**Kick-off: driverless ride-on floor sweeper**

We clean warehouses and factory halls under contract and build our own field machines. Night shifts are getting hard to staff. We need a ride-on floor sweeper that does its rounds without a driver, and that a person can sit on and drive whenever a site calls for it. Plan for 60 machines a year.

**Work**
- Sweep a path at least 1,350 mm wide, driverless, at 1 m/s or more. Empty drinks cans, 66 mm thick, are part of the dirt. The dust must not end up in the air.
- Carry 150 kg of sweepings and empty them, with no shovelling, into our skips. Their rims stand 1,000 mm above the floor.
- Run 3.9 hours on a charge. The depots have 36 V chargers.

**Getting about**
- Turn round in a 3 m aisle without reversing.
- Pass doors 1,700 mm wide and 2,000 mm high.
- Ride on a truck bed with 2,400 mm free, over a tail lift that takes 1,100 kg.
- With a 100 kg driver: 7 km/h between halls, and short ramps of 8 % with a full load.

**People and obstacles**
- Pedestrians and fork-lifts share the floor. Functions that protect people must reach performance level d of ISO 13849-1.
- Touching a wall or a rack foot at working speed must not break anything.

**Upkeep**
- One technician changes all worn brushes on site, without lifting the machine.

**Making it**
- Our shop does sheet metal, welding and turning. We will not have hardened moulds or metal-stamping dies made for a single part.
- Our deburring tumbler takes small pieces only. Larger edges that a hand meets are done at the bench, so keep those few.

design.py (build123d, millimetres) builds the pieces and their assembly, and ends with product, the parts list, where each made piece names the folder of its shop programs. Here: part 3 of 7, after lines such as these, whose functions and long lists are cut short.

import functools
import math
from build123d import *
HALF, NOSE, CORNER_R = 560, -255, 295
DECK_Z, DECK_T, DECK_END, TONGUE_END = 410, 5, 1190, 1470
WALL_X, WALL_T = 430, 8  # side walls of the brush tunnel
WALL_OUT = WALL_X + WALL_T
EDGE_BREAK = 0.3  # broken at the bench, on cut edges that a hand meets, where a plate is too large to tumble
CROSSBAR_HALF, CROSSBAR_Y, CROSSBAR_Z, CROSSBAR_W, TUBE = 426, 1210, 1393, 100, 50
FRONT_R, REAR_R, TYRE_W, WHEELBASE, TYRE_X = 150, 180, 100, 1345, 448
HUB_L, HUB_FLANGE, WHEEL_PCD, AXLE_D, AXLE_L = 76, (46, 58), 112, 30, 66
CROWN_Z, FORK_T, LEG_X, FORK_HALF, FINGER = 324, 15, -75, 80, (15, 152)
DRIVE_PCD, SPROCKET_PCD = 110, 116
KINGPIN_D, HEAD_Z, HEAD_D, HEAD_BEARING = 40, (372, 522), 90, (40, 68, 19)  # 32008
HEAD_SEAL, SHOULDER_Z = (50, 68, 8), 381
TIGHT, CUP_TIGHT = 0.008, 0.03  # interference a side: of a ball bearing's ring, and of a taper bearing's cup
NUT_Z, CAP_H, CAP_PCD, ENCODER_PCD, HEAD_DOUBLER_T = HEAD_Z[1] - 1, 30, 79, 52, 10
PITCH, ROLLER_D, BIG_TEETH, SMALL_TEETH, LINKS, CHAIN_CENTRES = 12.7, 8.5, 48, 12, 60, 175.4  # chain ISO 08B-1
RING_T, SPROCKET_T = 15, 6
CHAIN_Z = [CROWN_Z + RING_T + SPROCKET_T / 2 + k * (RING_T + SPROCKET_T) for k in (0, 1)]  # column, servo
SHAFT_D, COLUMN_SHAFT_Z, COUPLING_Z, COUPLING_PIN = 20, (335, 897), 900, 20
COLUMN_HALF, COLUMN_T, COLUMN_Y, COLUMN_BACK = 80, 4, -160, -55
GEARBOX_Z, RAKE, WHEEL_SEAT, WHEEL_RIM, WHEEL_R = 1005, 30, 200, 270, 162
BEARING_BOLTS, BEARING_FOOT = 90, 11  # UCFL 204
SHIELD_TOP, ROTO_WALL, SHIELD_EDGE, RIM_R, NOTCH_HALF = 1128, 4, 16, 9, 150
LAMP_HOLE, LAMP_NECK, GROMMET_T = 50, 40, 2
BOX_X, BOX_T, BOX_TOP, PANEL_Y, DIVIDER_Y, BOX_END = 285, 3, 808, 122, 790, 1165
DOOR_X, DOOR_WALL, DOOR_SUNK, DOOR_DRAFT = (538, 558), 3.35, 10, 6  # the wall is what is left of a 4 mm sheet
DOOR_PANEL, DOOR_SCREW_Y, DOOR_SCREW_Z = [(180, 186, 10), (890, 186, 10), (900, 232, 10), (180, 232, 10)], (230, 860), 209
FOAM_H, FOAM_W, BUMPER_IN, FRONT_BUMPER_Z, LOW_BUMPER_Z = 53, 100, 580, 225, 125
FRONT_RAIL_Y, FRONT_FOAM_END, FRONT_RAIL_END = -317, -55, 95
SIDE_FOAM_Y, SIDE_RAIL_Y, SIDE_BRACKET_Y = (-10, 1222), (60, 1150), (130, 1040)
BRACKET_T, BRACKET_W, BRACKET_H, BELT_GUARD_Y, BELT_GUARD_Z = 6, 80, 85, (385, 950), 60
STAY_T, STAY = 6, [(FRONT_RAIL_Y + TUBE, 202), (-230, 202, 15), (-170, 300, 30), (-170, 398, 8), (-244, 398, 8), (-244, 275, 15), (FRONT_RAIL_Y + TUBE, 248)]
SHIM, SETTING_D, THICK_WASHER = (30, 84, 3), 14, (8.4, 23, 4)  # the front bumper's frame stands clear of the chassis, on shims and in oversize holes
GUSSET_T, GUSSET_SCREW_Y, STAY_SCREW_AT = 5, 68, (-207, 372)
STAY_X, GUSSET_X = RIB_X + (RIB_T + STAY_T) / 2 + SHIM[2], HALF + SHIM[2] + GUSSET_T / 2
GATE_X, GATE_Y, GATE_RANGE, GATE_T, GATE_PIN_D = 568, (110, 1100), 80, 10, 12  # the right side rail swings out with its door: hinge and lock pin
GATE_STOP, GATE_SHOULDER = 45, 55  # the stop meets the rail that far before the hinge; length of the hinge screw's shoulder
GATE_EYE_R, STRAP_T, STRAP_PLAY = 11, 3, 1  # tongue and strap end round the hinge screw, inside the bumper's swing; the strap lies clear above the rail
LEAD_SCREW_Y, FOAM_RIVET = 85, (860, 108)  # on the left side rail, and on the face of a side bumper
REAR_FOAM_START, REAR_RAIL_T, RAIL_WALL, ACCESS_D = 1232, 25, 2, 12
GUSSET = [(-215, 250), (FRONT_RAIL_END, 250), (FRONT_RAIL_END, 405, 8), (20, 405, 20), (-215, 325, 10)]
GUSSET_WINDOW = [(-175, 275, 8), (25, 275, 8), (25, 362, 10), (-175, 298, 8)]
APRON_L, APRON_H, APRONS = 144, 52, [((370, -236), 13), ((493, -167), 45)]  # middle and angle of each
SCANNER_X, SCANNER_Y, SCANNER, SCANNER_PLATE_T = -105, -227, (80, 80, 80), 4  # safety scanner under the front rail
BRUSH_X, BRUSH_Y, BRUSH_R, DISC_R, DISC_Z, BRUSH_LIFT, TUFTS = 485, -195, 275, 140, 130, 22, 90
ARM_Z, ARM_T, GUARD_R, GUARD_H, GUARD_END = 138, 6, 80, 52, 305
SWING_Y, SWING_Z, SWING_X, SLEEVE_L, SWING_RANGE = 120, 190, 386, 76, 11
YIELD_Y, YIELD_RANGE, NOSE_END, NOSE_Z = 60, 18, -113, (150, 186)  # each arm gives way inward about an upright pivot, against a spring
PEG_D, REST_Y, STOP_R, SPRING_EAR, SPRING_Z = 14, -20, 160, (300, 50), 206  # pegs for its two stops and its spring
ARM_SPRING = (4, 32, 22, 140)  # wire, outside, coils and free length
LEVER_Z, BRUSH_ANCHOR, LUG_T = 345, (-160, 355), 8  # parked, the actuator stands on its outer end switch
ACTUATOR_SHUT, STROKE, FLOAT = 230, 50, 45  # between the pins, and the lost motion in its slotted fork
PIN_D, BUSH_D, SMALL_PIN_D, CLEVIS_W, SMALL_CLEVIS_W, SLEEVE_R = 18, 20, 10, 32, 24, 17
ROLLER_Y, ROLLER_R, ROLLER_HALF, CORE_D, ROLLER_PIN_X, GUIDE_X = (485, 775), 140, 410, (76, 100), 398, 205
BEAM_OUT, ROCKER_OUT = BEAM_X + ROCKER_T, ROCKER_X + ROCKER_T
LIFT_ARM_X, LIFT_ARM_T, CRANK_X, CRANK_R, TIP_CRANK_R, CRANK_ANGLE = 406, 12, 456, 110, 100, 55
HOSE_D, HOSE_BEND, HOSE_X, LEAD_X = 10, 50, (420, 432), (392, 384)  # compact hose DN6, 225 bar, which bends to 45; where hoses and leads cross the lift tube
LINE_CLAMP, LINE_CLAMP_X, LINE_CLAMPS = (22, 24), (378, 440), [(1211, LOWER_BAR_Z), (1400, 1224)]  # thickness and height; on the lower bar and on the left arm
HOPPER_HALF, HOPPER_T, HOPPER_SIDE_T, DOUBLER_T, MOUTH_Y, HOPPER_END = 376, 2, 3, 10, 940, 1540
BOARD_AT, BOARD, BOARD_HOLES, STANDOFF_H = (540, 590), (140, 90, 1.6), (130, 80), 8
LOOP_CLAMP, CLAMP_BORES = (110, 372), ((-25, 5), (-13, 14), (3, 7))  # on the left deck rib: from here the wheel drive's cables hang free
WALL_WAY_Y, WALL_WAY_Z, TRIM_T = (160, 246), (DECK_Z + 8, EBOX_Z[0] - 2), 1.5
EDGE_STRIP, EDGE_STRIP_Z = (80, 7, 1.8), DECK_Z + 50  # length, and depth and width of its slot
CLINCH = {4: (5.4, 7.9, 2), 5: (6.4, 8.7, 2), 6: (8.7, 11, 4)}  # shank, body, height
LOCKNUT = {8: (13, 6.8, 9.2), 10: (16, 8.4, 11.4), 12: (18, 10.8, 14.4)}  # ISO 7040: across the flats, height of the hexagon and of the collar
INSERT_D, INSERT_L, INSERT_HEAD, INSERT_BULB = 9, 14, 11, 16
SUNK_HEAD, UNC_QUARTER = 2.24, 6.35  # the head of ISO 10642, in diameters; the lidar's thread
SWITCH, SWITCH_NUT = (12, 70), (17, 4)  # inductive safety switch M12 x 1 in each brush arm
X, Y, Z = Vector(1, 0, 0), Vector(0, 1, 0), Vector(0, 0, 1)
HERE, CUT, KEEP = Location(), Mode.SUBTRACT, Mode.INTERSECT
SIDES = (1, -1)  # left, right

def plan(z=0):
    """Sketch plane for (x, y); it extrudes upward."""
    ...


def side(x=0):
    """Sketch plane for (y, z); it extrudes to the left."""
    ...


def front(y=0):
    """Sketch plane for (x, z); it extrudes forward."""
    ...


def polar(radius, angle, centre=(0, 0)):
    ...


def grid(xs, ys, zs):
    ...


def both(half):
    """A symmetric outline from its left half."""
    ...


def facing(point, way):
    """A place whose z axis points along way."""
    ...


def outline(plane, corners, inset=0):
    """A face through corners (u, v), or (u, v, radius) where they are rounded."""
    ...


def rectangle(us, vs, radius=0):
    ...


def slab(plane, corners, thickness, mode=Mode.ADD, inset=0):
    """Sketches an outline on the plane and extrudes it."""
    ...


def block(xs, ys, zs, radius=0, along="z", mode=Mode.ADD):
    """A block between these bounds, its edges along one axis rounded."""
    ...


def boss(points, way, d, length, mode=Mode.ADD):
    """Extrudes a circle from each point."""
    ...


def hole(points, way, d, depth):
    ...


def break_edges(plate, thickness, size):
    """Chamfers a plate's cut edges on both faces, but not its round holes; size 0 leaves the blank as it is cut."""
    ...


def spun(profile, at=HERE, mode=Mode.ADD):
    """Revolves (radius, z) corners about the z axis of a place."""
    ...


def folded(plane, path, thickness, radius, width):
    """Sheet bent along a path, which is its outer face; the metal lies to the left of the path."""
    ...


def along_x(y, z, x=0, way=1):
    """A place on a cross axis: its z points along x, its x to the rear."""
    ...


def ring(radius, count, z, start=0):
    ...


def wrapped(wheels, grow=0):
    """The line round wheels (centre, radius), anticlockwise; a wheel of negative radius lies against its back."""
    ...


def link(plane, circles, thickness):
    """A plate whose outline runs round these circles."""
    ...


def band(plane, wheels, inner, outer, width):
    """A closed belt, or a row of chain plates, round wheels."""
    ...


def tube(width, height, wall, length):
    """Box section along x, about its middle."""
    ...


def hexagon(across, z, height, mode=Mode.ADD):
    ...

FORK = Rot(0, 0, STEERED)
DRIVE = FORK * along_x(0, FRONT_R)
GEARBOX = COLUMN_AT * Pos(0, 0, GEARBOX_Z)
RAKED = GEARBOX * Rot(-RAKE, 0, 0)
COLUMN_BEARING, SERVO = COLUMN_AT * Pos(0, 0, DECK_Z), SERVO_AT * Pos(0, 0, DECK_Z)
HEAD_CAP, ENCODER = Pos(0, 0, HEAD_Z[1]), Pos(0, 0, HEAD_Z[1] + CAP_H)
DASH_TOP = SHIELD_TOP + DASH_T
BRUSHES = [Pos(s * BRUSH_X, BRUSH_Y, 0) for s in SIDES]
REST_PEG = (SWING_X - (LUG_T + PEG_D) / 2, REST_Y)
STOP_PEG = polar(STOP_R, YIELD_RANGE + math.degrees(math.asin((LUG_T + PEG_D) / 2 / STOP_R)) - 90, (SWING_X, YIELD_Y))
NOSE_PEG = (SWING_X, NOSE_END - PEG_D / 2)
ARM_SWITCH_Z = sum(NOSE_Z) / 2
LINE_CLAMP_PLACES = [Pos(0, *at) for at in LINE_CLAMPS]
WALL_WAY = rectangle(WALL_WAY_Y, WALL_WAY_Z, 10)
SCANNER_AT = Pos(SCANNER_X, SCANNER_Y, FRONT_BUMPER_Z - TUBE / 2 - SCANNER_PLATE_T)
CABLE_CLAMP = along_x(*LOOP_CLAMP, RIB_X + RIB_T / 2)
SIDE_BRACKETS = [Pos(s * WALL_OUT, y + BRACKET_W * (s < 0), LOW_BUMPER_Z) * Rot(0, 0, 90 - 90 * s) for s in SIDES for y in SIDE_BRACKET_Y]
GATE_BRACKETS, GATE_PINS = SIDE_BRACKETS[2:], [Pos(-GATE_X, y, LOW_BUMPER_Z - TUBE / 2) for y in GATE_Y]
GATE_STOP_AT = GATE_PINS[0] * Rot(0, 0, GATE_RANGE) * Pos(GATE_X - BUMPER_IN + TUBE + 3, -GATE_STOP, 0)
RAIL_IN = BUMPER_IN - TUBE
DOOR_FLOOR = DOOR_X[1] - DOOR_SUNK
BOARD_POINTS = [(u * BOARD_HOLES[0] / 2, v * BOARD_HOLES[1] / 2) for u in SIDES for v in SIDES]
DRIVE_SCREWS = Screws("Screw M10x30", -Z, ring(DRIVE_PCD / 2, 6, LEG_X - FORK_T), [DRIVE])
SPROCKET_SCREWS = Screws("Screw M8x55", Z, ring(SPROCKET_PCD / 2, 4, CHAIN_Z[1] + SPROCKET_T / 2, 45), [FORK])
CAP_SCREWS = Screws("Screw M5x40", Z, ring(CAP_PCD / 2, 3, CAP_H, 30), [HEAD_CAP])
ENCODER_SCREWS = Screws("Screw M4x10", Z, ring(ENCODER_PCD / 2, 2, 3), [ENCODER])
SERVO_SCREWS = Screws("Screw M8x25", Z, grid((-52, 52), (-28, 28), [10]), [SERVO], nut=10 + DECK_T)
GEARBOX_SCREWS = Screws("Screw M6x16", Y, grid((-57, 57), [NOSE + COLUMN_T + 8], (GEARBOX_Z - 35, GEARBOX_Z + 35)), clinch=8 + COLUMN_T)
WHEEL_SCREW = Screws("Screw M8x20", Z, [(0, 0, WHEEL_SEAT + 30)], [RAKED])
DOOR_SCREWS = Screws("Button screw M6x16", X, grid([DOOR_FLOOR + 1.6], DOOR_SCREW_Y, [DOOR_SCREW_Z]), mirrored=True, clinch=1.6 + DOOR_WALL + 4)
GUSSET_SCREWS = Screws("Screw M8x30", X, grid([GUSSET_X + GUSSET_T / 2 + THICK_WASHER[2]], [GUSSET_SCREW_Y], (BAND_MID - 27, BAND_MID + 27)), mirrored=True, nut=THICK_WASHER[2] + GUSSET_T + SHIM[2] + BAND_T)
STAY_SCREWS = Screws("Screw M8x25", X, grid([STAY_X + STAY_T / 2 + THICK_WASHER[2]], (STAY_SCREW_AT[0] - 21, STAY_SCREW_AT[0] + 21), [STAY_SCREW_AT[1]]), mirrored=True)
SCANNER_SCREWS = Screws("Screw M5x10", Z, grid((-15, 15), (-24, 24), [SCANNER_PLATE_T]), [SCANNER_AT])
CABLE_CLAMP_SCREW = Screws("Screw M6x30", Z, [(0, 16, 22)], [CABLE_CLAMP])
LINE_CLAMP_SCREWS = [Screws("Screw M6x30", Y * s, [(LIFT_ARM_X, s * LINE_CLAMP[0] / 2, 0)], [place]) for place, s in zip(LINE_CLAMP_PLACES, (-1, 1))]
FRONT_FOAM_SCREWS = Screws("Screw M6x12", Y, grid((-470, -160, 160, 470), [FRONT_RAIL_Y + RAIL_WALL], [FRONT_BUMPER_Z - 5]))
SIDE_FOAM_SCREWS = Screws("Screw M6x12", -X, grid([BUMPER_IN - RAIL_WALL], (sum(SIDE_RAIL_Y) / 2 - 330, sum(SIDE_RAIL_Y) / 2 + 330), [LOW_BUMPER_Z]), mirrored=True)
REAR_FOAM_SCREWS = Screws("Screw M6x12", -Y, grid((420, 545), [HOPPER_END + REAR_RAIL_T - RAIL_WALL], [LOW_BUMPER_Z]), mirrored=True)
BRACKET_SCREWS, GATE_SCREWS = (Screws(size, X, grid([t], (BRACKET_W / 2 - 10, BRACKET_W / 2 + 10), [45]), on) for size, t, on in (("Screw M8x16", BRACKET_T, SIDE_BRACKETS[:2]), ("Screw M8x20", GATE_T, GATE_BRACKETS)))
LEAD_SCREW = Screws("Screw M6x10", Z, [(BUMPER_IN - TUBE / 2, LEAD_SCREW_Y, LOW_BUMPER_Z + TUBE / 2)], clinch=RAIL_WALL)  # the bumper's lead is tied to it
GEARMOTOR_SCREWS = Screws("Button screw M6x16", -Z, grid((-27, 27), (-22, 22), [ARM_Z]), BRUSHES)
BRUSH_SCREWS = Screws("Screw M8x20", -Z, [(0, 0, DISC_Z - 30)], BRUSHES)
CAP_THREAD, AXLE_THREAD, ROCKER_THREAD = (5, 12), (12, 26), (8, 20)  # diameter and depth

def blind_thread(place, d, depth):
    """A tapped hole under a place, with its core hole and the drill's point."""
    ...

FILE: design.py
def make_interface_board():
    with BuildPart() as p:
        block((-BOARD[0] / 2, BOARD[0] / 2), (-BOARD[1] / 2, BOARD[1] / 2), (0, BOARD[2]))
        hole([(*point, 0) for point in BOARD_POINTS], Z, 3.2, BOARD[2])
    return p.part


# ---------------------------------------------------------------- bumpers

FRONT_RAIL = Pos(0, FRONT_RAIL_Y + TUBE / 2, FRONT_BUMPER_Z)
CORNER_RAILS = [Pos(s * (BUMPER_IN - TUBE / 2), (FRONT_RAIL_Y + TUBE + FRONT_RAIL_END) / 2, FRONT_BUMPER_Z) * Rot(0, 0, 90) for s in SIDES]
SIDE_RAILS = [Pos(s * (BUMPER_IN - TUBE / 2), sum(SIDE_RAIL_Y) / 2, LOW_BUMPER_Z) * Rot(0, 0, 90 * s) for s in SIDES]
REAR_RAIL = Pos(0, HOPPER_END + REAR_RAIL_T / 2, LOW_BUMPER_Z)
RAIL_TOP = FRONT_BUMPER_Z + TUBE / 2


def rail(width, length, pattern, at):
    """Box section whose screws bear inside it; their heads pass through the far wall."""
    tube(width, TUBE, RAIL_WALL, length)
    pattern.clear(at)
    for place in pattern.places:
        hole((at.inverse() * place).position, Plane(at.inverse() * place).z_dir, ACCESS_D, width)


def make_front_rail():
    with BuildPart() as p:
        rail(TUBE, 2 * BUMPER_IN, FRONT_FOAM_SCREWS, FRONT_RAIL)
    return p.part


def make_corner_rail():
    with BuildPart() as p:
        tube(TUBE, TUBE, RAIL_WALL, FRONT_RAIL_END - FRONT_RAIL_Y - TUBE)
    return p.part


def make_side_rail():
    with BuildPart() as p:
        rail(TUBE, SIDE_RAIL_Y[1] - SIDE_RAIL_Y[0], SIDE_FOAM_SCREWS, SIDE_RAILS[0])
        LEAD_SCREW.tap(SIDE_RAILS[0])
    return p.part


def make_gate_rail():
    with BuildPart() as p:
        rail(TUBE, SIDE_RAIL_Y[1] - SIDE_RAIL_Y[0], SIDE_FOAM_SCREWS, SIDE_RAILS[1])
        hole([(SIDE_RAILS[1].inverse() * pin).position for pin in GATE_PINS], Z, GATE_PIN_D + 0.2, TUBE)
    return p.part


def make_gate_bracket():  # the gate's rail lies on its tongue, which a foot on the bumper strains to 150 MPa; it serves at the hinge and at the lock
    hinge, lock, stop = ((bracket.inverse() * pin).position for bracket, pin in zip((*GATE_BRACKETS, GATE_BRACKETS[0]), (*GATE_PINS, GATE_STOP_AT)))
    top, reach, nose = -TUBE / 2, hinge.X + GATE_EYE_R, hinge.Y + GATE_EYE_R
    with BuildPart() as p:
        folded(front(nose), [(0, BRACKET_H + top), (0, top - GATE_T), (reach, top - GATE_T)], GATE_T, 12, nose)
        slab(plan(-50), [(0, 0), (reach, 0, 6), (reach, nose, GATE_EYE_R), (hinge.X - GATE_EYE_R, nose, 20), (40, BRACKET_W, 20), (0, BRACKET_W)], 150, KEEP)
        for point, d in ((hinge, 10), (lock, GATE_PIN_D + 0.2), (stop, 6)):
            hole(point, -Z, d, GATE_T)
        GATE_SCREWS.clear(GATE_BRACKETS[0])
    return p.part


def make_hinge_strap():  # it holds the hinge screw's upper end, and is welded to the gate bracket with that screw as its gauge
    hinge, z = (GATE_BRACKETS[0].inverse() * GATE_PINS[0]).position, TUBE / 2 + STRAP_PLAY
    reach, nose = hinge.X + GATE_EYE_R, hinge.Y + GATE_EYE_R
    with BuildPart() as p:
        slab(plan(z), [(GATE_T, 0), (reach, BRACKET_W, 20), (reach, nose, GATE_EYE_R), (hinge.X - GATE_EYE_R, nose, 20), (40, BRACKET_W, 20), (GATE_T, BRACKET_W)], STRAP_T)
        hole((hinge.X, hinge.Y, z), Z, GATE_PIN_D + 0.2, STRAP_T)
    return p.part


def make_hinge_screw():  # ISO 7379 12 x 55, M10; its shoulder stands on z = 0
    r, top = GATE_PIN_D / 2, GATE_SHOULDER
    with BuildPart() as p:
        spun([(0, -16), (4.2, -16), (5, -15.2), (5, 0), (r, 0), (r, top), (9, top), (9, top + 8), (8, top + 9), (0, top + 9)])
        hexagon(6, top + 4, 5, CUT)
    return p.part


def make_lock_pin():  # its two balls, which spring out under the tongue, are not drawn
    r, end = GATE_PIN_D / 2, -GATE_T - 8
    with BuildPart() as p:
        spun([(0, end), (r - 2, end), (r, end + 4), (r, TUBE), (8, TUBE), (8, TUBE + 4), (6, TUBE + 6), (6, TUBE + 20), (8, TUBE + 22), (8, TUBE + 28, 2), (0, TUBE + 28)])
    return p.part


def make_shim():  # cut in 1 to 6 thick, and chosen to suit the gap that the two weldments leave
    width, length, t = SHIM
    with BuildPart() as p:
        block((-width / 2, width / 2), (-length / 2, length / 2), (0, t), 4)
        block((-5, 5), (9 - length / 2, length / 2 - 9), (0, t), 4.5, mode=CUT)
    return p.part


def make_rear_rail():
    with BuildPart() as p:
        rail(REAR_RAIL_T, 2 * BUMPER_IN - 4, REAR_FOAM_SCREWS, REAR_RAIL)
    return p.part


def make_gusset(edge=EDGE_BREAK):
    with BuildPart() as p:
        slab(side(-GUSSET_T / 2), GUSSET, GUSSET_T)
        slab(side(-GUSSET_T / 2), GUSSET_WINDOW, GUSSET_T, CUT)
        break_edges(p.part, GUSSET_T, edge)
        GUSSET_SCREWS.oversize(Pos(GUSSET_X, 0, 0))
    return p.part


def make_corner_plate():
    with BuildPart() as p:
        slab(plan(RAIL_TOP - 3), [(285, FRONT_RAIL_Y + TUBE), (RAIL_IN, FRONT_RAIL_Y + TUBE), (RAIL_IN, -110), (432, -206, 30), (285, -240, 8)], 3)
    return p.part


def make_apron():
    with BuildPart() as p:
        block((-APRON_L / 2, APRON_L / 2), (-1.5, 1.5), (0, APRON_H))
    return p.part


def make_scanner_plate():  # welded under the front rail
    half = SCANNER[0] / 2
    with BuildPart() as p:
        block((-half, half), (FRONT_RAIL_Y + 15 - SCANNER_Y, SCANNER[1] / 2), (0, SCANNER_PLATE_T), 5)
        SCANNER_SCREWS.clear(SCANNER_AT)
    return p.part


def make_side_bracket():  # tall enough to carry a foot on the bumper; its screws are reached over the rail
    reach, top = RAIL_IN - WALL_OUT, BRACKET_H - TUBE / 2
    with BuildPart() as p:
        folded(plan(-TUBE / 2), [(0, BRACKET_W), (0, 0), (reach, 0)], BRACKET_T, BRACKET_T, BRACKET_H)
        slab(front(BRACKET_T), [(24, top), (reach, TUBE / 2), (reach, top)], BRACKET_T, CUT)
        BRACKET_SCREWS.clear(SIDE_BRACKETS[0])
    return p.part


def make_bumper_stay():  # it hangs the middle of the front rail on a deck rib
    with BuildPart() as p:
        slab(side(-STAY_T / 2), STAY, STAY_T)
        STAY_SCREWS.oversize(Pos(STAY_X, 0, 0))
    return p.part


def make_belt_guard(edge=EDGE_BREAK):  # under the left side rail
    (y0, y1), x = BELT_GUARD_Y, ROCKER_OUT + 4
    with BuildPart() as p:
        folded(plan(BELT_GUARD_Z), [(x, y0), (RAIL_IN + 8, y0), (RAIL_IN + 8, y1), (x, y1)], 2, 2, LOW_BUMPER_Z - TUBE / 2 - BELT_GUARD_Z)
        break_edges(p.part, 2, edge)
    return p.part


DOOR_TABS = [Pos(s * RAIL_IN, y, LOW_BUMPER_Z) * Rot(0, 0, 90 - 90 * s) for s in SIDES for y in DOOR_SCREW_Y]


def make_door_tab():  # cranked round the door's rim
    reach, height = DOOR_FLOOR - DOOR_WALL - RAIL_IN, DOOR_SCREW_Z - LOW_BUMPER_Z
    with BuildPart() as p:
        folded(front(15), [(0, -10), (0, 38), (reach, 62), (reach, height + 12)], 4, 4, 30)
        DOOR_SCREWS.tap(DOOR_TABS[0])
    return p.part


def foam(corners, z, pattern):
    """A safety bumper: sleeved foam round a switch strip, on its own rail."""
    slab(plan(z - FOAM_H / 2), corners, FOAM_H)
    pattern.tap()


def make_front_bumper():
    with BuildPart() as p:
        foam(both([(BUMPER_IN + FOAM_W, FRONT_RAIL_Y - FOAM_W, 8), (BUMPER_IN + FOAM_W, FRONT_FOAM_END, 8), (BUMPER_IN, FRONT_FOAM_END), (BUMPER_IN, FRONT_RAIL_Y)]), FRONT_BUMPER_Z, FRONT_FOAM_SCREWS)
        chamfer(p.faces().sort_by(Axis.Z)[-1].edges() + p.faces().sort_by(Axis.Z)[0].edges(), 3)
    return p.part


def make_side_bumper():
    with BuildPart() as p:
        foam(rectangle((BUMPER_IN, BUMPER_IN + FOAM_W), SIDE_FOAM_Y, 8), LOW_BUMPER_Z, SIDE_FOAM_SCREWS)
        chamfer(p.faces().sort_by(Axis.Z)[-1].edges() + p.faces().sort_by(Axis.Z)[0].edges(), 3)
        spun([(0, 0), (6, 0), (6, 2.5, 2), (0, 2.5)], along_x(*FOAM_RIVET, BUMPER_IN + FOAM_W))  # the rivet that closes its sleeve
    return p.part


def make_rear_bumper():
    y = HOPPER_END + REAR_RAIL_T
    with BuildPart() as p:
        foam(both([(BUMPER_IN + FOAM_W, y + FOAM_W, 8), (BUMPER_IN + FOAM_W, REAR_FOAM_START, 8), (BUMPER_IN, REAR_FOAM_START), (BUMPER_IN, y)]), LOW_BUMPER_Z, REAR_FOAM_SCREWS)
        chamfer(p.faces().sort_by(Axis.Z)[-1].edges() + p.faces().sort_by(Axis.Z)[0].edges(), 3)
    return p.part


# ---------------------------------------------------------------- standard parts

def make_screw(size):
    d, length = (float(n) for n in size.split()[-1].lstrip("M").split("x"))
    key = {3: 2.5, 4: 3, 5: 4, 6: 5, 8: 6, 10: 8, 12: 10}.get(d, 3)
    shank = [(0, -length), (0.4 * d, -length), (d / 2, 0.1 * d - length), (d / 2, 0)]
    with BuildPart() as p:
        if size.startswith("Screw"):
            r = {3: 5.5, 4: 7, 5: 8.5, 6: 10, 8: 13, 10: 16, 12: 18}[d] / 2
            spun([*shank, (r, 0), (r, 0.9 * d), (r - 0.1 * d, d), (0, d)])
            hexagon(key, 0.45 * d, d, CUT)
        elif size.startswith("Sunk"):
            r = SUNK_HEAD * d / 2
            spun([*shank[:-1], (d / 2, d / 2 - r), (r, 0), (0, 0)])
            hexagon(key - 1, -0.4 * d, d, CUT)
        elif size.startswith("Bolt"):
            spun([*shank, (0, 0)])
            hexagon(1.6 * d, 0, 0.64 * d)
        else:
            r, high = {5: (4.75, 2.75), 6: (5.25, 3.3)}[d]
            spun([*shank, (r, 0), (r, 0.35 * high), (0.45 * r, high), (0, high)])
            hexagon(key - 1, 0.4 * high, high, CUT)
    return p.part


def make_ring(bore, outside, height):
    """A washer, a bearing ring, an insert or a standoff, standing on z = 0."""
    with BuildPart() as p:
        spun([(bore / 2, 0), (outside / 2, 0), (outside / 2, height), (bore / 2, height)])
    return p.part


def make_insert():
    """A countersunk rivet nut for hollow plastics, as set: its slit body has spread behind the wall."""
    r, head, bulb = INSERT_D / 2, INSERT_HEAD / 2, INSERT_BULB / 2
    with BuildPart() as p:
        spun([(3, -INSERT_L), (r, -INSERT_L), (r, -ROTO_WALL - 2), (bulb, -ROTO_WALL - 2), (bulb, -ROTO_WALL), (r, -ROTO_WALL), (r, r - head), (head, 0), (3.3, 0), (3.3, -ROTO_WALL), (3, -ROTO_WALL)])
    return p.part


def make_dowel(d, length):  # ISO 2338
    with BuildPart() as p:
        spun([(0, 0), (0.4 * d, 0), (d / 2, 0.1 * d), (d / 2, length - 0.1 * d), (0.4 * d, length), (0, length)])
    return p.part


def make_lidar_screw():  # button head, 1/4-20 UNC x 5/16
    with BuildPart() as p:
        spun([(0, -7.9), (2.6, -7.9), (UNC_QUARTER / 2, -7.3), (UNC_QUARTER / 2, 0), (5.5, 0), (5.5, 1.2), (2.6, 3.4), (0, 3.4)])
        hexagon(4, 1.3, 3, CUT)
    return p.part


def make_knob():
    """A star knob on a tall boss, with an M6 stud."""
    with BuildPart() as p:
        spun([(0, -10), (2.4, -10), (3, -9.4), (3, 0), (7, 0), (7, 34), (16, 36), (16, 48, 3), (0, 48)])
        hole(ring(19, 5, 34), Z, 12, 14)
    return p.part


def make_cable_clamp():  # two rubber-lined halves, drawn as one
    with BuildPart() as p:
        block((-12, 12), (-31, 24), (0, 22), 3)
        for v, d in CLAMP_BORES:
            hole((-12, v, 11), X, d, 24)
        CABLE_CLAMP_SCREW.clear(CABLE_CLAMP)
    return p.part


def make_line_clamp():  # for two hoses and two leads; its halves are drawn as one
    t, height = LINE_CLAMP
    with BuildPart() as p:
        block(LINE_CLAMP_X, (-t / 2, t / 2), (-height / 2, height / 2), 2)
        for xs, d in ((HOSE_X, HOSE_D), (LEAD_X, 5)):
            hole(grid(xs, [0], [-height / 2]), Z, d, height)
        LINE_CLAMP_SCREWS[0].clear(LINE_CLAMP_PLACES[0])
    return p.part


def make_switch(d, length):
    with BuildPart() as p:
        boss((0, 0, 0), Z, d, length)
        chamfer(p.edges().filter_by(GeomType.CIRCLE), 0.6)
    return p.part


def make_grommet(hole_d, bore):
    """A push-in cable bush, drawn unsqueezed; its flange stands on z = 0."""
    r = 0.515 * hole_d
    with BuildPart() as p:
        spun([(bore / 2, -7), (r - 1, -7), (r, -6), (r, 0), (r + 3, 0), (r + 3, GROMMET_T, 1), (bore / 2, GROMMET_T, 1)])
    return p.part


def make_nut(d, across, height):
    with BuildPart() as p:
        hexagon(across, 0, height)
        hole((0, 0, 0), Z, d, height)
    return p.part


def make_lock_nut(d):
    across, height, collar = LOCKNUT[d]
    with BuildPart() as p:
        hexagon(across, 0, height)
        spun([(0, height), (0.47 * across, height), (0.4 * across, collar), (0, collar)])
        hole((0, 0, 0), Z, d, collar)
    return p.part


def make_clinch_nut(d):
    shank, body, height = CLINCH[d]
    with BuildPart() as p:
        spun([(d / 2, -0.9), (shank / 2, -0.9), (shank / 2, 0), (body / 2, 0), (body / 2, height), (d / 2, height)])
    return p.part


def make_edge_trim():
    """Lines a cable way in the seat box's wall, drawn unsqueezed; its flange lies on x = 0."""
    with BuildPart() as p:
        slab(side(0), WALL_WAY, BOX_T, inset=-TRIM_T - 0.3)
        slab(side(-TRIM_T), WALL_WAY, TRIM_T, inset=-TRIM_T - 4)
        slab(side(-TRIM_T), WALL_WAY, BOX_T + TRIM_T, CUT)
    return p.part


def make_edge_strip():
    """It clips on the cut edge of a cable way, which lies on x = 0; drawn unspread."""
    length, depth, slot = EDGE_STRIP
    with BuildPart() as p:
        block((-depth, TRIM_T), (-slot / 2 - TRIM_T, slot / 2 + TRIM_T), (0, length), 1)
        block((-depth, 0), (-slot / 2, slot / 2), (0, length), mode=CUT)
    return p.part


def make_clip(groove, outside, thickness):
    """E-clip DIN 6799, open toward +x."""
    with BuildPart() as p:
        boss((0, 0, 0), Z, outside, thickness)
        hole((0, 0, 0), Z, groove, thickness)
        block((0, outside), (-0.43 * groove, 0.43 * groove), (0, thickness), mode=CUT)
    return p.part


def make_spring_pin(d, length):
    with BuildPart() as p:
        spun([(0, -length / 2), (0.4 * d, -length / 2), (d / 2, 1 - length / 2), (d / 2, length / 2 - 1), (0.4 * d, length / 2), (0, length / 2)])
    return p.part


def make_bush(bore, outside, flange, collar, length):
    """Flanged composite bush; its collar stands on z = 0."""
    r = bore / 2 + 0.02
    with BuildPart() as p:
        spun([(r, collar), (flange / 2, collar), (flange / 2, 0), (outside / 2, 0), (outside / 2, collar - length), (r, collar - length)])
    return p.part


def make_pin_bush():
    """Wrapped composite bush, about its middle."""
    with BuildPart() as p:
        spun(rectangle((PIN_D / 2 + 0.02, BUSH_D / 2), (-LIFT_ARM_T / 2, LIFT_ARM_T / 2)))
    return p.part


def make_bearing_housing():  # UCFL 204
    with BuildPart() as p:
        link(plan(), [((BEARING_BOLTS / 2, 0), 11.5), ((0, 0), 30), ((-BEARING_BOLTS / 2, 0), 11.5), ((0, 0), 30)], BEARING_FOOT)
        boss((0, 0, 0), Z, 58, 25.5)
        spun([(0, 0), (16, 0), (16, 8), (20, 8), (20, 22), (16, 22), (16, 30), (0, 30)], mode=CUT)
        hole(ring(BEARING_BOLTS / 2, 2, 0), Z, 12, BEARING_FOOT)
    return p.part


SET_SCREW = facing((SHAFT_D / 2 + 5, 0, 29), X)


def make_bearing_insert():
    with BuildPart() as p:
        spun([(10, 2.3), (14.8, 2.3), (14.8, 8.1), (19.9, 8.1), (19.9, 21.9), (14.8, 21.9), (14.8, 33.3), (10, 33.3)])
        hole(SET_SCREW.position, -X, 5, 6)
    return p.part


def make_set_screw():  # ISO 4026 M5 x 5
    with BuildPart() as p:
        spun([(0, -5), (1.9, -5), (2.5, -4.4), (2.5, 0), (0, 0)])
        hexagon(2.5, -2, 2, CUT)
    return p.part


def make_bearing_inner():  # 6206, with its row of balls
    with BuildPart() as p:
        spun([(15, 0), (20.5, 0), (20.5, 4), (27, 4), (27, 12), (20.5, 12), (20.5, 16), (15, 16)])
    return p.part


def make_bearing_outer():  # 6206, with its seals
    with BuildPart() as p:
        spun([(20.55, 0), (31, 0), (31, 16), (20.55, 16), (20.55, 12.05), (27.05, 12.05), (27.05, 3.95), (20.55, 3.95)])
    return p.part


def make_head_cone():  # 32008, with its rollers; its wide end stands on z = 0
    bore, _, width = HEAD_BEARING
    with BuildPart() as p:
        spun([(bore / 2, 0), (30, 0), (26, width), (bore / 2, width)])
    return p.part


def make_head_cup():  # 32008
    _, outside, width = HEAD_BEARING
    with BuildPart() as p:
        spun([(30.03, 0), (outside / 2, 0), (outside / 2, width), (26.03, width)])
    return p.part


def make_eye_bolt():  # DIN 580 M12
    with BuildPart() as p:
        spun([(0, -20), (6, -20), (6, 0), (15, 0), (15, 4), (10, 12), (0, 12)])
        with Locations(Pos(0, 0, 32) * Rot(90, 0, 0)):
            Torus(22, 6)
    return p.part


CENTRE_DEPTH = 2


def centre_hole(end):
    return [(CENTRE_DEPTH, end), (0, end - CENTRE_DEPTH)]


def pin_profile(d, grip, groove, slot, centred=False, stock=0):
    """From the head's face: the shank, a groove for the E-clip and a lead-in."""
    r, end, lead = d / 2 - 0.05 + stock, grip + slot + 3.5, 1 + stock
    return [(r, 0), (r, grip), (groove / 2, grip), (groove / 2, grip + slot), (r, grip + slot), (r, end - lead), (r - lead, end), *(centre_hole(end) if centred else [(0, end)])]


RELIEF_D, RELIEF_W, GRINDING_STOCK = 17, 1.5, 0.15


def make_cylinder_pin(stock=0):
    """A relief under the head lets the grinding wheel run out; stock is what the lathe leaves on the shank."""
    (r, _), *shank = pin_profile(PIN_D, CLEVIS_W + 0.5, 12, 1.5, stock=stock)
    with BuildPart() as p:
        spun([(0, -3), (11.5, -3), (12, -2.5), (12, 0), (RELIEF_D / 2, 0), (RELIEF_D / 2, RELIEF_W), (r, RELIEF_W), *shank])
    return p.part


def make_actuator_pin():
    with BuildPart() as p:
        spun([(0, -3), (7, -3), (7.5, -2.5), (7.5, 0), *pin_profile(SMALL_PIN_D, SMALL_CLEVIS_W + 0.5, 8, 1.1)])
    return p.part


# ---------------------------------------------------------------- wheels

def tyre(radius, bore, lugs):
    """A solid tyre about z, with notches in both shoulders."""
    w = TYRE_W / 2
    spun([(bore, 6 - w), (bore + 8, 6 - w), (bore + 12, -w), (radius - 22, -w, 10), (radius, 8 - w, 12), (radius, w - 8, 12), (radius - 22, w, 10), (bore + 12, w), (bore + 8, w - 6), (bore, w - 6)])
    notch = Solid.make_box(30, 11, 26, Plane((radius - 16, -5.5, w - 24)))
    add([Rot(0, 0, 360 * (k + 0.5) / lugs) * Rot(turn, 0, 0) * notch for k in range(lugs) for turn in (0, 180)], mode=CUT)


def make_front_tyre():
    with BuildPart() as p:
        tyre(FRONT_R, 105, 20)
    return p.part


def make_rear_tyre():
    with BuildPart() as p:
        tyre(REAR_R, 108, 24)
    return p.part


def make_rear_rim():
    z, w = HUB_FLANGE[1] - 2 - TYRE_W / 2, TYRE_W / 2 - 6
    with BuildPart() as p:
        spun([(40.2, z), (96, z), (103, z - 8), (103, -w), (108, -w), (108, w), (102, w), (97, z + 14), (88, z + 4), (40.2, z + 4)])
        hole(ring(WHEEL_PCD / 2, 5, z), Z, 11, 4)
    return p.part


def make_stub_axle():
    r, inset, end = AXLE_D / 2 - 0.01, TYRE_X - WALL_OUT, AXLE_L - 0.5  # the inner rings slide on, and the screw clamps them through the spacer
    with BuildPart() as p:
        spun([(0, -inset - WALL_T), (19, -inset - WALL_T), (20, 1 - inset - WALL_T), (20, -inset), (24, -inset), (24, -5), (20, -4), (20, 0), (r, 0), (r, end - 1), (r - 1, end), (0, end)])
        blind_thread(Pos(0, 0, end), *AXLE_THREAD)
    return p.part


def make_axle_spacer():
    r, length = AXLE_D / 2 + 0.2, AXLE_L - 32
    with BuildPart() as p:
        spun([(r + 0.5, 0), (18.5, 0), (19, 0.5), (19, length - 0.5), (18.5, length), (r + 0.5, length), (r, length - 0.5), (r, 0.5)])
    return p.part


def make_wheel_hub():  # two bearings 6206
    (z0, z1), seat = HUB_FLANGE, 31 - TIGHT
    with BuildPart() as p:
        spun([(31.5, 0), (39, 0), (40, 1), (40, z0), (68, z0), (69, z0 + 1), (69, z1 - 1), (68, z1), (40, z1), (40, HUB_L - 1), (39, HUB_L), (31.5, HUB_L), (seat, HUB_L - 0.5),
              (seat, AXLE_L - 14), (27, AXLE_L - 14), (27, 18), (seat, 18), (seat, 0.5)])
        hole(ring(WHEEL_PCD / 2, 5, z0), Z, 10, z1 - z0)
    return p.part


def make_hub_cap():
    with BuildPart() as p:
        spun([(29.5, -6), (31.08, -6), (31.08, 0), (33, 0), (33, 2), (30, 2), (28, 14, 5), (0, 14), (0, 12.5), (26.6, 12.5, 4), (28.5, 0.5), (29.5, 0.5)])
    return p.part



def make_drive_case():
    """Gear housing, motor and brake of the wheel drive, along its axle."""
    with BuildPart() as p:
        spun([(0, LEG_X), (70, LEG_X), (70, -58), (84, -54), (84, -42), (76, -42), (76, 34), (84, 34), (84, 40), (70, 44), (70, 96, 4), (64, 98), (64, 128, 8), (0, 128)])
        block((-28, 28), (60, 92), (56, 96), 5, "y")  # terminal box
        boss(ring(77, 6, 40), Z, 9, 8)  # heads of the motor's screws
        DRIVE_SCREWS.tap(DRIVE)
    return p.part


def make_drive_hub():
    with BuildPart() as p:
        spun([(76.1, -41.9), (105, -41.9), (105, 44), (96, 44), (92, 33.9), (76.1, 33.9)])
        boss(ring(100.5, 10, 44), Z, 8, 4)  # heads of the rim's screws
    return p.part


def make_fork(edge=EDGE_BREAK):  # of the cold-forming grade S355MC, bent across the grain
    leg = LEG_X - FORK_T
    with BuildPart() as p:
        folded(front(FORK_HALF), [(FORK_HALF, CROWN_Z), (leg, CROWN_Z), (leg, FRONT_R - FORK_HALF)], FORK_T, 25, 2 * FORK_HALF)
        slab(side(-100), rectangle((-FORK_HALF, FORK_HALF), (FRONT_R - FORK_HALF, 500), 50), 200, KEEP)
        slab(plan(CROWN_Z - FORK_T), both([(FINGER[0] + 10, -FORK_HALF + 1), (FINGER[0], -FORK_HALF - 25), (FINGER[0], -FINGER[1], 4)]), FORK_T)
        break_edges(p.part, FORK_T, edge)
        hole((0, 0, CROWN_Z - FORK_T), Z, KINGPIN_D + 0.4, FORK_T)
        DRIVE_SCREWS.clear(FORK)
        SPROCKET_SCREWS.tap(FORK)
    return p.part


KINGPIN_THREAD = (35, 1.5, NUT_Z + 3, NUT_Z + 16)  # M35 x 1.5 for the locknut KMK 7


def make_kingpin():  # both cones slide on, and the locknut sets them
    r, collar, foot, (d, pitch, start, end) = KINGPIN_D / 2, HEAD_SEAL[0] / 2, CROWN_Z - FORK_T, KINGPIN_THREAD
    with BuildPart() as p:
        spun([(0, foot), (r - 1, foot), (r, foot + 1), (r, CROWN_Z), (collar, CROWN_Z), (collar, SHOULDER_Z - 0.5), (collar - 0.5, SHOULDER_Z), (r - 0.01, SHOULDER_Z), (r - 0.01, NUT_Z - 2), (r - 1, NUT_Z - 1),
              (d / 2 - 1.5, NUT_Z - 1), (d / 2 - 1.5, start), (d / 2, start), (d / 2, end - 1.5), (d / 2 - 1.5, end), (10, end), (10, end + 33.5), (9.5, end + 34), *centre_hole(end + 34)])
    return p.part


def make_locknut():
    with BuildPart() as p:
        spun([(17.5, 0), (23, 0), (26, 3), (26, 13), (17.5, 13)])
        add([Rot(0, 0, 90 * k) * Solid.make_box(4, 5, 13, Plane((24, -2.5, 0))) for k in range(4)], mode=CUT)
    return p.part


def make_head_cap():
    r = HEAD_D / 2
    with BuildPart() as p:
        spun([(33, 0), (r - 0.5, 0), (r, 0.5), (r, CAP_H - 1), (r - 1, CAP_H), (11, CAP_H), (11, CAP_H - 10), (33, CAP_H - 10)])
        CAP_SCREWS.clear(HEAD_CAP)
        ENCODER_SCREWS.tap(HEAD_CAP)
    return p.part


def make_encoder():
    with BuildPart() as p:
        boss((0, 0, 0), Z, 40, 36)
        block((-31, 31), (-7, 7), (0, 3), 5)
        boss((0, 14, 24), Y, 12, 18)
        hole((0, 0, 0), Z, 31, 24)
        ENCODER_SCREWS.clear(ENCODER)
    return p.part


HUB_SET_SCREW = facing((SHAFT_D / 2 + 5, 0, 9), X)


def make_encoder_hub():
    with BuildPart() as p:
        spun(rectangle((SHAFT_D / 2, SHAFT_D / 2 + 5), (1, 23)))
        hole(HUB_SET_SCREW.position, -X, 5, 6)
    return p.part

def pitch_radius(teeth):
    return PITCH / 2 / math.sin(math.pi / teeth)


def teeth_outline(teeth):
    """Sprocket teeth with a roller seat on the y axis."""
    seat, flank, corners = ROLLER_D / 2 + 0.15, math.radians(25), []
    root = pitch_radius(teeth) - seat / math.sin(flank)
    rise = seat / math.sin(flank) + 2.6
    for k in range(teeth):
        for u, v, r in ((root + rise, -rise * math.tan(flank), 0), (root, 0, seat), (root + rise, rise * math.tan(flank), 0)):
            corners.append((*polar(math.hypot(u, v), 90 + 360 * k / teeth + math.degrees(math.atan2(v, u))), r))
    return corners


def make_chain_wheel():
    with BuildPart() as p:
        slab(plan(-SPROCKET_T / 2), teeth_outline(BIG_TEETH), SPROCKET_T)
        hole((0, 0, -SPROCKET_T / 2), Z, HEAD_SEAL[0] + 0.4, SPROCKET_T)
        hole(ring(SPROCKET_PCD / 2, 4, -SPROCKET_T / 2, 45), Z, 9, SPROCKET_T)
    return p.part


def make_spacer_ring():
    with BuildPart() as p:
        boss((0, 0, 0), Z, SPROCKET_PCD + 28, RING_T)
        hole((0, 0, 0), Z, 70, RING_T)
        hole(ring(SPROCKET_PCD / 2, 4, 0, 45), Z, 9, RING_T)
    return p.part


PINION_PIN = 16


def make_pinion():
    with BuildPart() as p:
        slab(plan(-3.5), teeth_outline(SMALL_TEETH), 7)
        boss((0, 0, 3.5), Z, 34, 21)
        hole((0, 0, -3.5), Z, SHAFT_D + 0.04, 28)
        hole((-20, 0, PINION_PIN), X, 6, 40)
    return p.part


def make_chain():
    """Round the chain wheel on the origin and the pinion behind it: two rows of plates and the rollers."""
    big, small = pitch_radius(BIG_TEETH), pitch_radius(SMALL_TEETH)
    lean = math.degrees(math.asin((big - small) / CHAIN_CENTRES))
    a, b = Vector(*polar(big, lean)), Vector(*polar(small, lean, (0, CHAIN_CENTRES)))
    leaves, arrives = (90 + lean) * BIG_TEETH / 360, LINKS / 2 - (90 - lean) * SMALL_TEETH / 360
    rollers = []
    for k in range(LINKS // 2 + 1):
        on_span = a + (b - a) * ((k - leaves) / (arrives - leaves))
        x, y = polar(big, 360 * k / BIG_TEETH - 90) if k <= leaves else polar(small, 90 - 360 * (LINKS / 2 - k) / SMALL_TEETH, (0, CHAIN_CENTRES)) if k >= arrives else (on_span.X, on_span.Y)
        rollers += [(s * x, y, -4) for s in (SIDES if x > 1 else (1,))]
    with BuildPart() as p:
        for z in (-7, 4):
            band(plan(z), [((0, 0), big), ((0, CHAIN_CENTRES), small)], -5.9, 5.9, 3)
        boss(rollers, Z, ROLLER_D, 8)
    return p.part


def make_column_shaft():
    z0, z1 = COLUMN_SHAFT_Z
    with BuildPart() as p:
        boss((0, 0, z0), Z, SHAFT_D, z1 - z0)
        hole([(-SHAFT_D, 0, z) for z in (CHAIN_Z[0] + PINION_PIN, COUPLING_Z - COUPLING_PIN)], X, 6, 2 * SHAFT_D)
    return p.part


def make_coupling():  # it slips at 20 N m, 125 N at the wheel's rim, and its elastic star lets the shaft lean as its chain is set
    with BuildPart() as p:
        spun([(10.02, -33), (16, -33), (16, -12), (31, -12, 2), (31, 12, 2), (16, 12), (16, 33), (10.02, 33)])
        hole([(-20, 0, s * COUPLING_PIN) for s in SIDES], X, 6, 40)
    return p.part


def make_servo():
    with BuildPart() as p:
        block((-62, 62), (-40, 40), (0, 10), 8)
        boss((0, 0, 0), Z, 80, 125)  # planetary gearbox
        block((-40, 40), (-40, 40), (125, 245), 10)
        boss((0, 0, 245), Z, 72, 30)  # encoder
        boss((0, 0, 215), -X, 22, 62)
        spun([(0, 0), (15.1, 0), (15.1, 12), (20.1, 12), (20.1, 40), (0, 40)], mode=CUT)
        SERVO_SCREWS.clear(SERVO)
    return p.part


def make_servo_shaft():
    z = CHAIN_Z[1] - DECK_Z
    with BuildPart() as p:
        spun([(0, z - 4), (10, z - 4), (10, -8), (15, -8), (15, 12.1), (20, 12.1), (20, 39.9), (0, 39.9)])
        hole((-20, 0, z + PINION_PIN), X, 6, 40)
    return p.part


def make_gearbox():
    back = NOSE + COLUMN_T + CHAIN_CENTRES
    with BuildPart() as p:
        block((-68, 68), (back, back + 8), (-48, 48), 8, "y")
        block((-40, 40), (back, 42), (-55, 42), 16, "x")
        block((-18, 18), (30, 56), (-38, -10), 3, "y")  # torque sensor
        spun([(0, 0), (22, 0), (22, WHEEL_SEAT - 14), (0, WHEEL_SEAT - 14)], Rot(-RAKE, 0, 0))
        spun([(0, -1), (10.1, -1), (10.1, 20), (16.1, 20), (16.1, 50), (10.1, 50), (10.1, 300), (0, 300)], Rot(-RAKE, 0, 0), CUT)
        spun([(0, -60), (12.1, -60), (12.1, -45), (18.1, -45), (18.1, -20), (10.1, -20), (10.1, 1), (0, 1)], mode=CUT)
        GEARBOX_SCREWS.clear(GEARBOX)
    return p.part


def make_gearbox_output():
    end = COUPLING_Z + 3 - GEARBOX_Z
    with BuildPart() as p:
        spun([(0, end), (9, end), (10, end + 1), (10, -60), (12, -60), (12, -44.9), (18, -44.9), (18, -20.1), (10, -20.1), (10, -2.5), (0, -2.5)])
        hole((-20, 0, COUPLING_Z + COUPLING_PIN - GEARBOX_Z), X, 6, 40)
    return p.part


def make_gearbox_input():
    with BuildPart() as p:
        spun([(0, 4), (10, 4), (10, 20.1), (16, 20.1), (16, 49.9), (10, 49.9), (10, WHEEL_SEAT), (8, WHEEL_SEAT), (8, WHEEL_SEAT + 27), (0, WHEEL_SEAT + 27)])
        block((6, 10), (-10, 10), (WHEEL_SEAT, WHEEL_SEAT + 27), mode=CUT)
        WHEEL_SCREW.tap(RAKED)
    return p.part


def make_steering_wheel():
    with BuildPart() as p:
        spun([(0, WHEEL_SEAT), (24, WHEEL_SEAT), (34, WHEEL_SEAT + 10), (34, WHEEL_SEAT + 46, 6), (12, WHEEL_SEAT + 46), (12, WHEEL_SEAT + 30), (0, WHEEL_SEAT + 30)])
        spun(rectangle((WHEEL_R - 14, WHEEL_R + 14), (WHEEL_RIM - 14, WHEEL_RIM + 14), 13))
        for angle in (-25, 95, 215):
            root, end = Vector(*polar(22, angle), WHEEL_SEAT + 25), Vector(*polar(WHEEL_R, angle), WHEEL_RIM)
            slab(Plane(root, x_dir=polar(1, angle + 90), z_dir=end - root), rectangle((-14, 14), (-7, 7), 4), (end - root).length)
        spun([(0, 0), (7, 0), (7, 22), (21, 28, 5), (21, 56, 12), (0, 56)], Pos(*polar(WHEEL_R - 2, 112), WHEEL_RIM + 3))  # spinner knob
        with BuildPart(mode=CUT):  # a flat in the bore carries the torque
            boss((0, 0, WHEEL_SEAT), Z, 16.06, 28)
            block((6.03, 10), (-10, 10), (WHEEL_SEAT, WHEEL_SEAT + 28), mode=CUT)
        WHEEL_SCREW.clear(RAKED)
    return p.part


def make_column_boot():
    with BuildPart() as p:
        spun([(20.9, 100), (44, 100), (44, 168, 20), (20.9, WHEEL_SEAT - 14)], RAKED)  # drawn unstretched
        block((-60, 60), (-250, 0), (GEARBOX_Z, DASH_TOP), mode=CUT)
    return p.part


# ---------------------------------------------------------------- side brushes

def make_side_brush():
    z = DISC_Z - 14
    tuft = Solid.revolve(outline(Plane.XZ, [(DISC_R - 42, z + 2), (DISC_R - 6, z + 2), (BRUSH_R, BRUSH_LIFT + 20), (BRUSH_R - 22, BRUSH_LIFT), (BRUSH_R - 50, BRUSH_LIFT)]), 270 / TUFTS, Axis.Z)
    with BuildPart() as p:
        spun([(9.05, DISC_Z - 26), (24, DISC_Z - 26), (30, z), (DISC_R, z), (DISC_R, DISC_Z - 3), (DISC_R - 3, DISC_Z), (9.05, DISC_Z)])
        block((0, 11.8), (-3.03, 3.03), (0, DISC_Z), mode=CUT)  # keyway
        add([Rot(0, 0, 360 * k / TUFTS) * tuft for k in range(TUFTS)])
    return p.part


def gearmotor(s):
    """Worm gearmotor, its motor toward the middle of the machine."""
    z = ARM_Z + ARM_T
    block((-40, 40), (-64, 40), (z, z + 52), 20)
    spun([(0, 35), (27, 35), (27, 50), (31, 50), (31, 205), (30, 206), (31, 207), (31, 238, 5), (12, 238), (11, 246, 3), (0, 246)], facing((0, -30, z + 32), X * -s))
    boss([(-s * 238, -30 + v, z + 32) for v in (-20, 20)], X * -s, 8, 3)  # tie bolts of the end cap
    spun([(0, z), (12.6, z), (12.6, z + 10), (20.1, z + 10), (20.1, z + 44), (0, z + 44)], mode=CUT)
    GEARMOTOR_SCREWS.tap(BRUSHES[0])


def make_left_gearmotor():
    with BuildPart() as p:
        gearmotor(1)
    return p.part


def make_right_gearmotor():
    with BuildPart() as p:
        gearmotor(-1)
    return p.part


def make_brush_shaft():
    z = ARM_Z + ARM_T
    with BuildPart() as p:
        spun([(0, DISC_Z - 25), (9, DISC_Z - 25), (9, DISC_Z), (12.5, DISC_Z), (12.5, z + 10.1), (20, z + 10.1), (20, z + 43.9), (0, z + 43.9)])
        block((7, 11.5), (-3, 3), (DISC_Z - 23, DISC_Z - 2))  # key
        BRUSH_SCREWS.tap(BRUSHES[0])
    return p.part


def make_swing_plate(edge=EDGE_BREAK):
    out, fore = BRUSH_X + GUARD_R, BRUSH_Y - GUARD_R
    with BuildPart() as p:
        slab(plan(ARM_Z), [(GUARD_END, fore, 5), (out, fore, GUARD_R), (out, BRUSH_Y + 60, 20), (SWING_X + 30, -20, 60), (SWING_X + 30, YIELD_Y + 28, 26), (SPRING_EAR[0] - 28, SPRING_EAR[1] + 18, 16),
                           (SWING_X - 50, -60, 60), (SWING_X - 50, BRUSH_Y + 30, 40), (GUARD_END, BRUSH_Y - 20, 20)], ARM_T)
        break_edges(p.part, ARM_T, edge)
        hole((SWING_X, YIELD_Y, ARM_Z), Z, 25.4, ARM_T)
        hole([(*point, ARM_Z) for point in (REST_PEG, STOP_PEG, SPRING_EAR)], Z, PEG_D + 0.3, ARM_T)
        hole((BRUSH_X, BRUSH_Y, ARM_Z), Z, 30, ARM_T)
        GEARMOTOR_SCREWS.clear()
    return p.part


def make_brush_guard():
    out, fore = BRUSH_X + GUARD_R, BRUSH_Y - GUARD_R
    with BuildPart() as p:
        folded(plan(ARM_Z + ARM_T), [(GUARD_END + 6, fore), (out, fore, GUARD_R - 2), (out, BRUSH_Y + 40)], 2, 2, GUARD_H)
    return p.part


def make_swing_lever():
    fore, z = YIELD_Y + SLEEVE_R, NOSE_Z[0] + 4
    with BuildPart() as p:
        slab(side(-LUG_T / 2), [(fore, z), (SWING_Y + 32, z, 20), (SWING_Y + 32, SWING_Z + 20, 60), (SWING_Y + 12, LEVER_Z + 12, 11), (SWING_Y - 12, LEVER_Z + 12, 11), (fore + 12, z + 68, 5), (fore, z + 68)], LUG_T)
        hole((-LUG_T / 2, SWING_Y, SWING_Z), X, 34.4, LUG_T)
        hole((-LUG_T / 2, SWING_Y, LEVER_Z), X, SMALL_PIN_D, LUG_T)
    return p.part


def make_swing_nose():
    """The arm's stops meet it. Past the inner one it bends, at 380 N on the brush, before the stud in the frame does at 635; one clip frees it."""
    with BuildPart() as p:
        slab(side(-LUG_T / 2), rectangle((NOSE_END, YIELD_Y - SLEEVE_R), NOSE_Z), LUG_T)
        hole((-LUG_T / 2, REST_Y, ARM_SWITCH_Z), X, SWITCH[0], LUG_T)
    return p.part


def make_stop_peg():
    with BuildPart() as p:
        boss((0, 0, 0), Z, PEG_D, NOSE_Z[1] - ARM_Z)
    return p.part


def make_spring_peg():  # the spring's hook lies in the lower groove on the nose, and in the upper one on the swing plate
    r, length = PEG_D / 2, SPRING_Z - ARM_Z + 18
    grooves = [corner for z in (SPRING_Z - NOSE_Z[0], SPRING_Z - ARM_Z) for corner in ((r, z - 2.2), (r - 2, z - 2.2), (r - 2, z + 2.2), (r, z + 2.2))]
    with BuildPart() as p:
        spun([(0, 0), (r - 0.5, 0), (r, 0.5), *grooves, (r, length - 1), (r - 1, length), *centre_hole(length)])
    return p.part


ARM_SPRING_L = math.dist(NOSE_PEG, SPRING_EAR) - PEG_D


def make_arm_spring():  # it holds the arm out with 60 N at the brush, and 85 N at the inner stop; its hooks are not drawn
    wire, outside, *_ = ARM_SPRING
    with BuildPart() as p:
        spun(rectangle((outside / 2 - wire, outside / 2), (0, ARM_SPRING_L)))
    return p.part


def sleeve(length):
    h, r, out = length / 2, BUSH_D / 2, SLEEVE_R
    spun([(r + 0.5, -h), (out - 0.5, -h), (out, 0.5 - h), (out, h - 0.5), (out - 0.5, h), (r + 0.5, h), (r, h - 0.5), (r, 0.5 - h)])


def make_swing_sleeve():
    with BuildPart() as p:
        sleeve(SLEEVE_L)
    return p.part


SWING_SHOULDER = SWING_X + SLEEVE_L / 2 + 1.2


def wall_stud(neck, length, centred=False):
    """Welded into a side wall; it carries a sleeve of that length."""
    spun([(0, -neck - WALL_T), (12, -neck - WALL_T), (12.5, 0.5 - neck - WALL_T), (12.5, -neck), (14.5, -neck), (14.5, 0), *pin_profile(PIN_D, length + 2.5, 12, 1.5, centred)])


def make_swing_stud():  # level in the side wall, and upright in the swing plate
    with BuildPart() as p:
        wall_stud(WALL_X - SWING_SHOULDER, SLEEVE_L, centred=True)
    return p.part


def clevis(z, way, radius, width, slot, depth, d):
    """A forked end with its pin along x at the level z; its body runs that way along z."""
    end = z + way * (depth + 10)
    block((-width / 2, width / 2), (-radius, radius), (z, end))
    boss((-width / 2, 0, z), X, 2 * radius, width)
    block((-slot / 2, slot / 2), (-radius, radius), (z - way * radius, z + way * depth), mode=CUT)
    hole((-width / 2, 0, z), X, d, width)


ACTUATOR_BODY, ACTUATOR_ROD = ACTUATOR_SHUT - 42, 170


def make_actuator():
    with BuildPart() as p:
        clevis(0, 1, 12, SMALL_CLEVIS_W, LUG_T + 0.6, 32, SMALL_PIN_D)
        boss((0, 0, 40), Z, 36, ACTUATOR_BODY - 40)
        block((-21, 21), (-62, 19), (40, 70), 18)
        boss((0, -40, 70), Z, 40, 75)
        hole((0, 0, 54), Z, 20.2, ACTUATOR_BODY)
    return p.part


def make_actuator_rod():  # a brush hangs on one end of the slot, and rides up over a hump by sliding along it
    r, half = SMALL_PIN_D / 2, SMALL_CLEVIS_W / 2
    with BuildPart() as p:
        link(side(-half), [((0, -29), 12), ((0, FLOAT), 12)], SMALL_CLEVIS_W)
        boss((0, 0, -33), -Z, 20, ACTUATOR_ROD - 33)
        block((-LUG_T / 2 - 0.3, LUG_T / 2 + 0.3), (-12, 12), (-31, FLOAT + 12), mode=CUT)
        extrude(side(-half) * Face(wrapped([((0, 0), r), ((0, FLOAT), r)])), SMALL_CLEVIS_W, dir=X, mode=CUT)
    return p.part


# ---------------------------------------------------------------- rollers

def make_roller():  # it is plugged on a spindle at each end, and slides off to the right
    row = [(CORE_D[1] / 2 - 3, -6), (ROLLER_R - 1, -15), (ROLLER_R, 0), (ROLLER_R - 1, 15), (CORE_D[1] / 2 - 3, 6)]
    with BuildPart() as p:
        boss((-ROLLER_HALF, 0, 0), X, CORE_D[1], 2 * ROLLER_HALF)
        for k in range(8):
            slab(Plane((2 - ROLLER_HALF, 0, 0), x_dir=(0, *polar(1, 45 * k + 22.5)), z_dir=X), row, 2 * ROLLER_HALF - 4)
        hole((-ROLLER_HALF, 0, 0), X, CORE_D[0], 2 * ROLLER_HALF)
        for s in SIDES:  # slots for the drive pins
            block((s * (ROLLER_PIN_X - 5), s * ROLLER_HALF), (-4.1, 4.1), (-60, 60), mode=CUT)
    return p.part
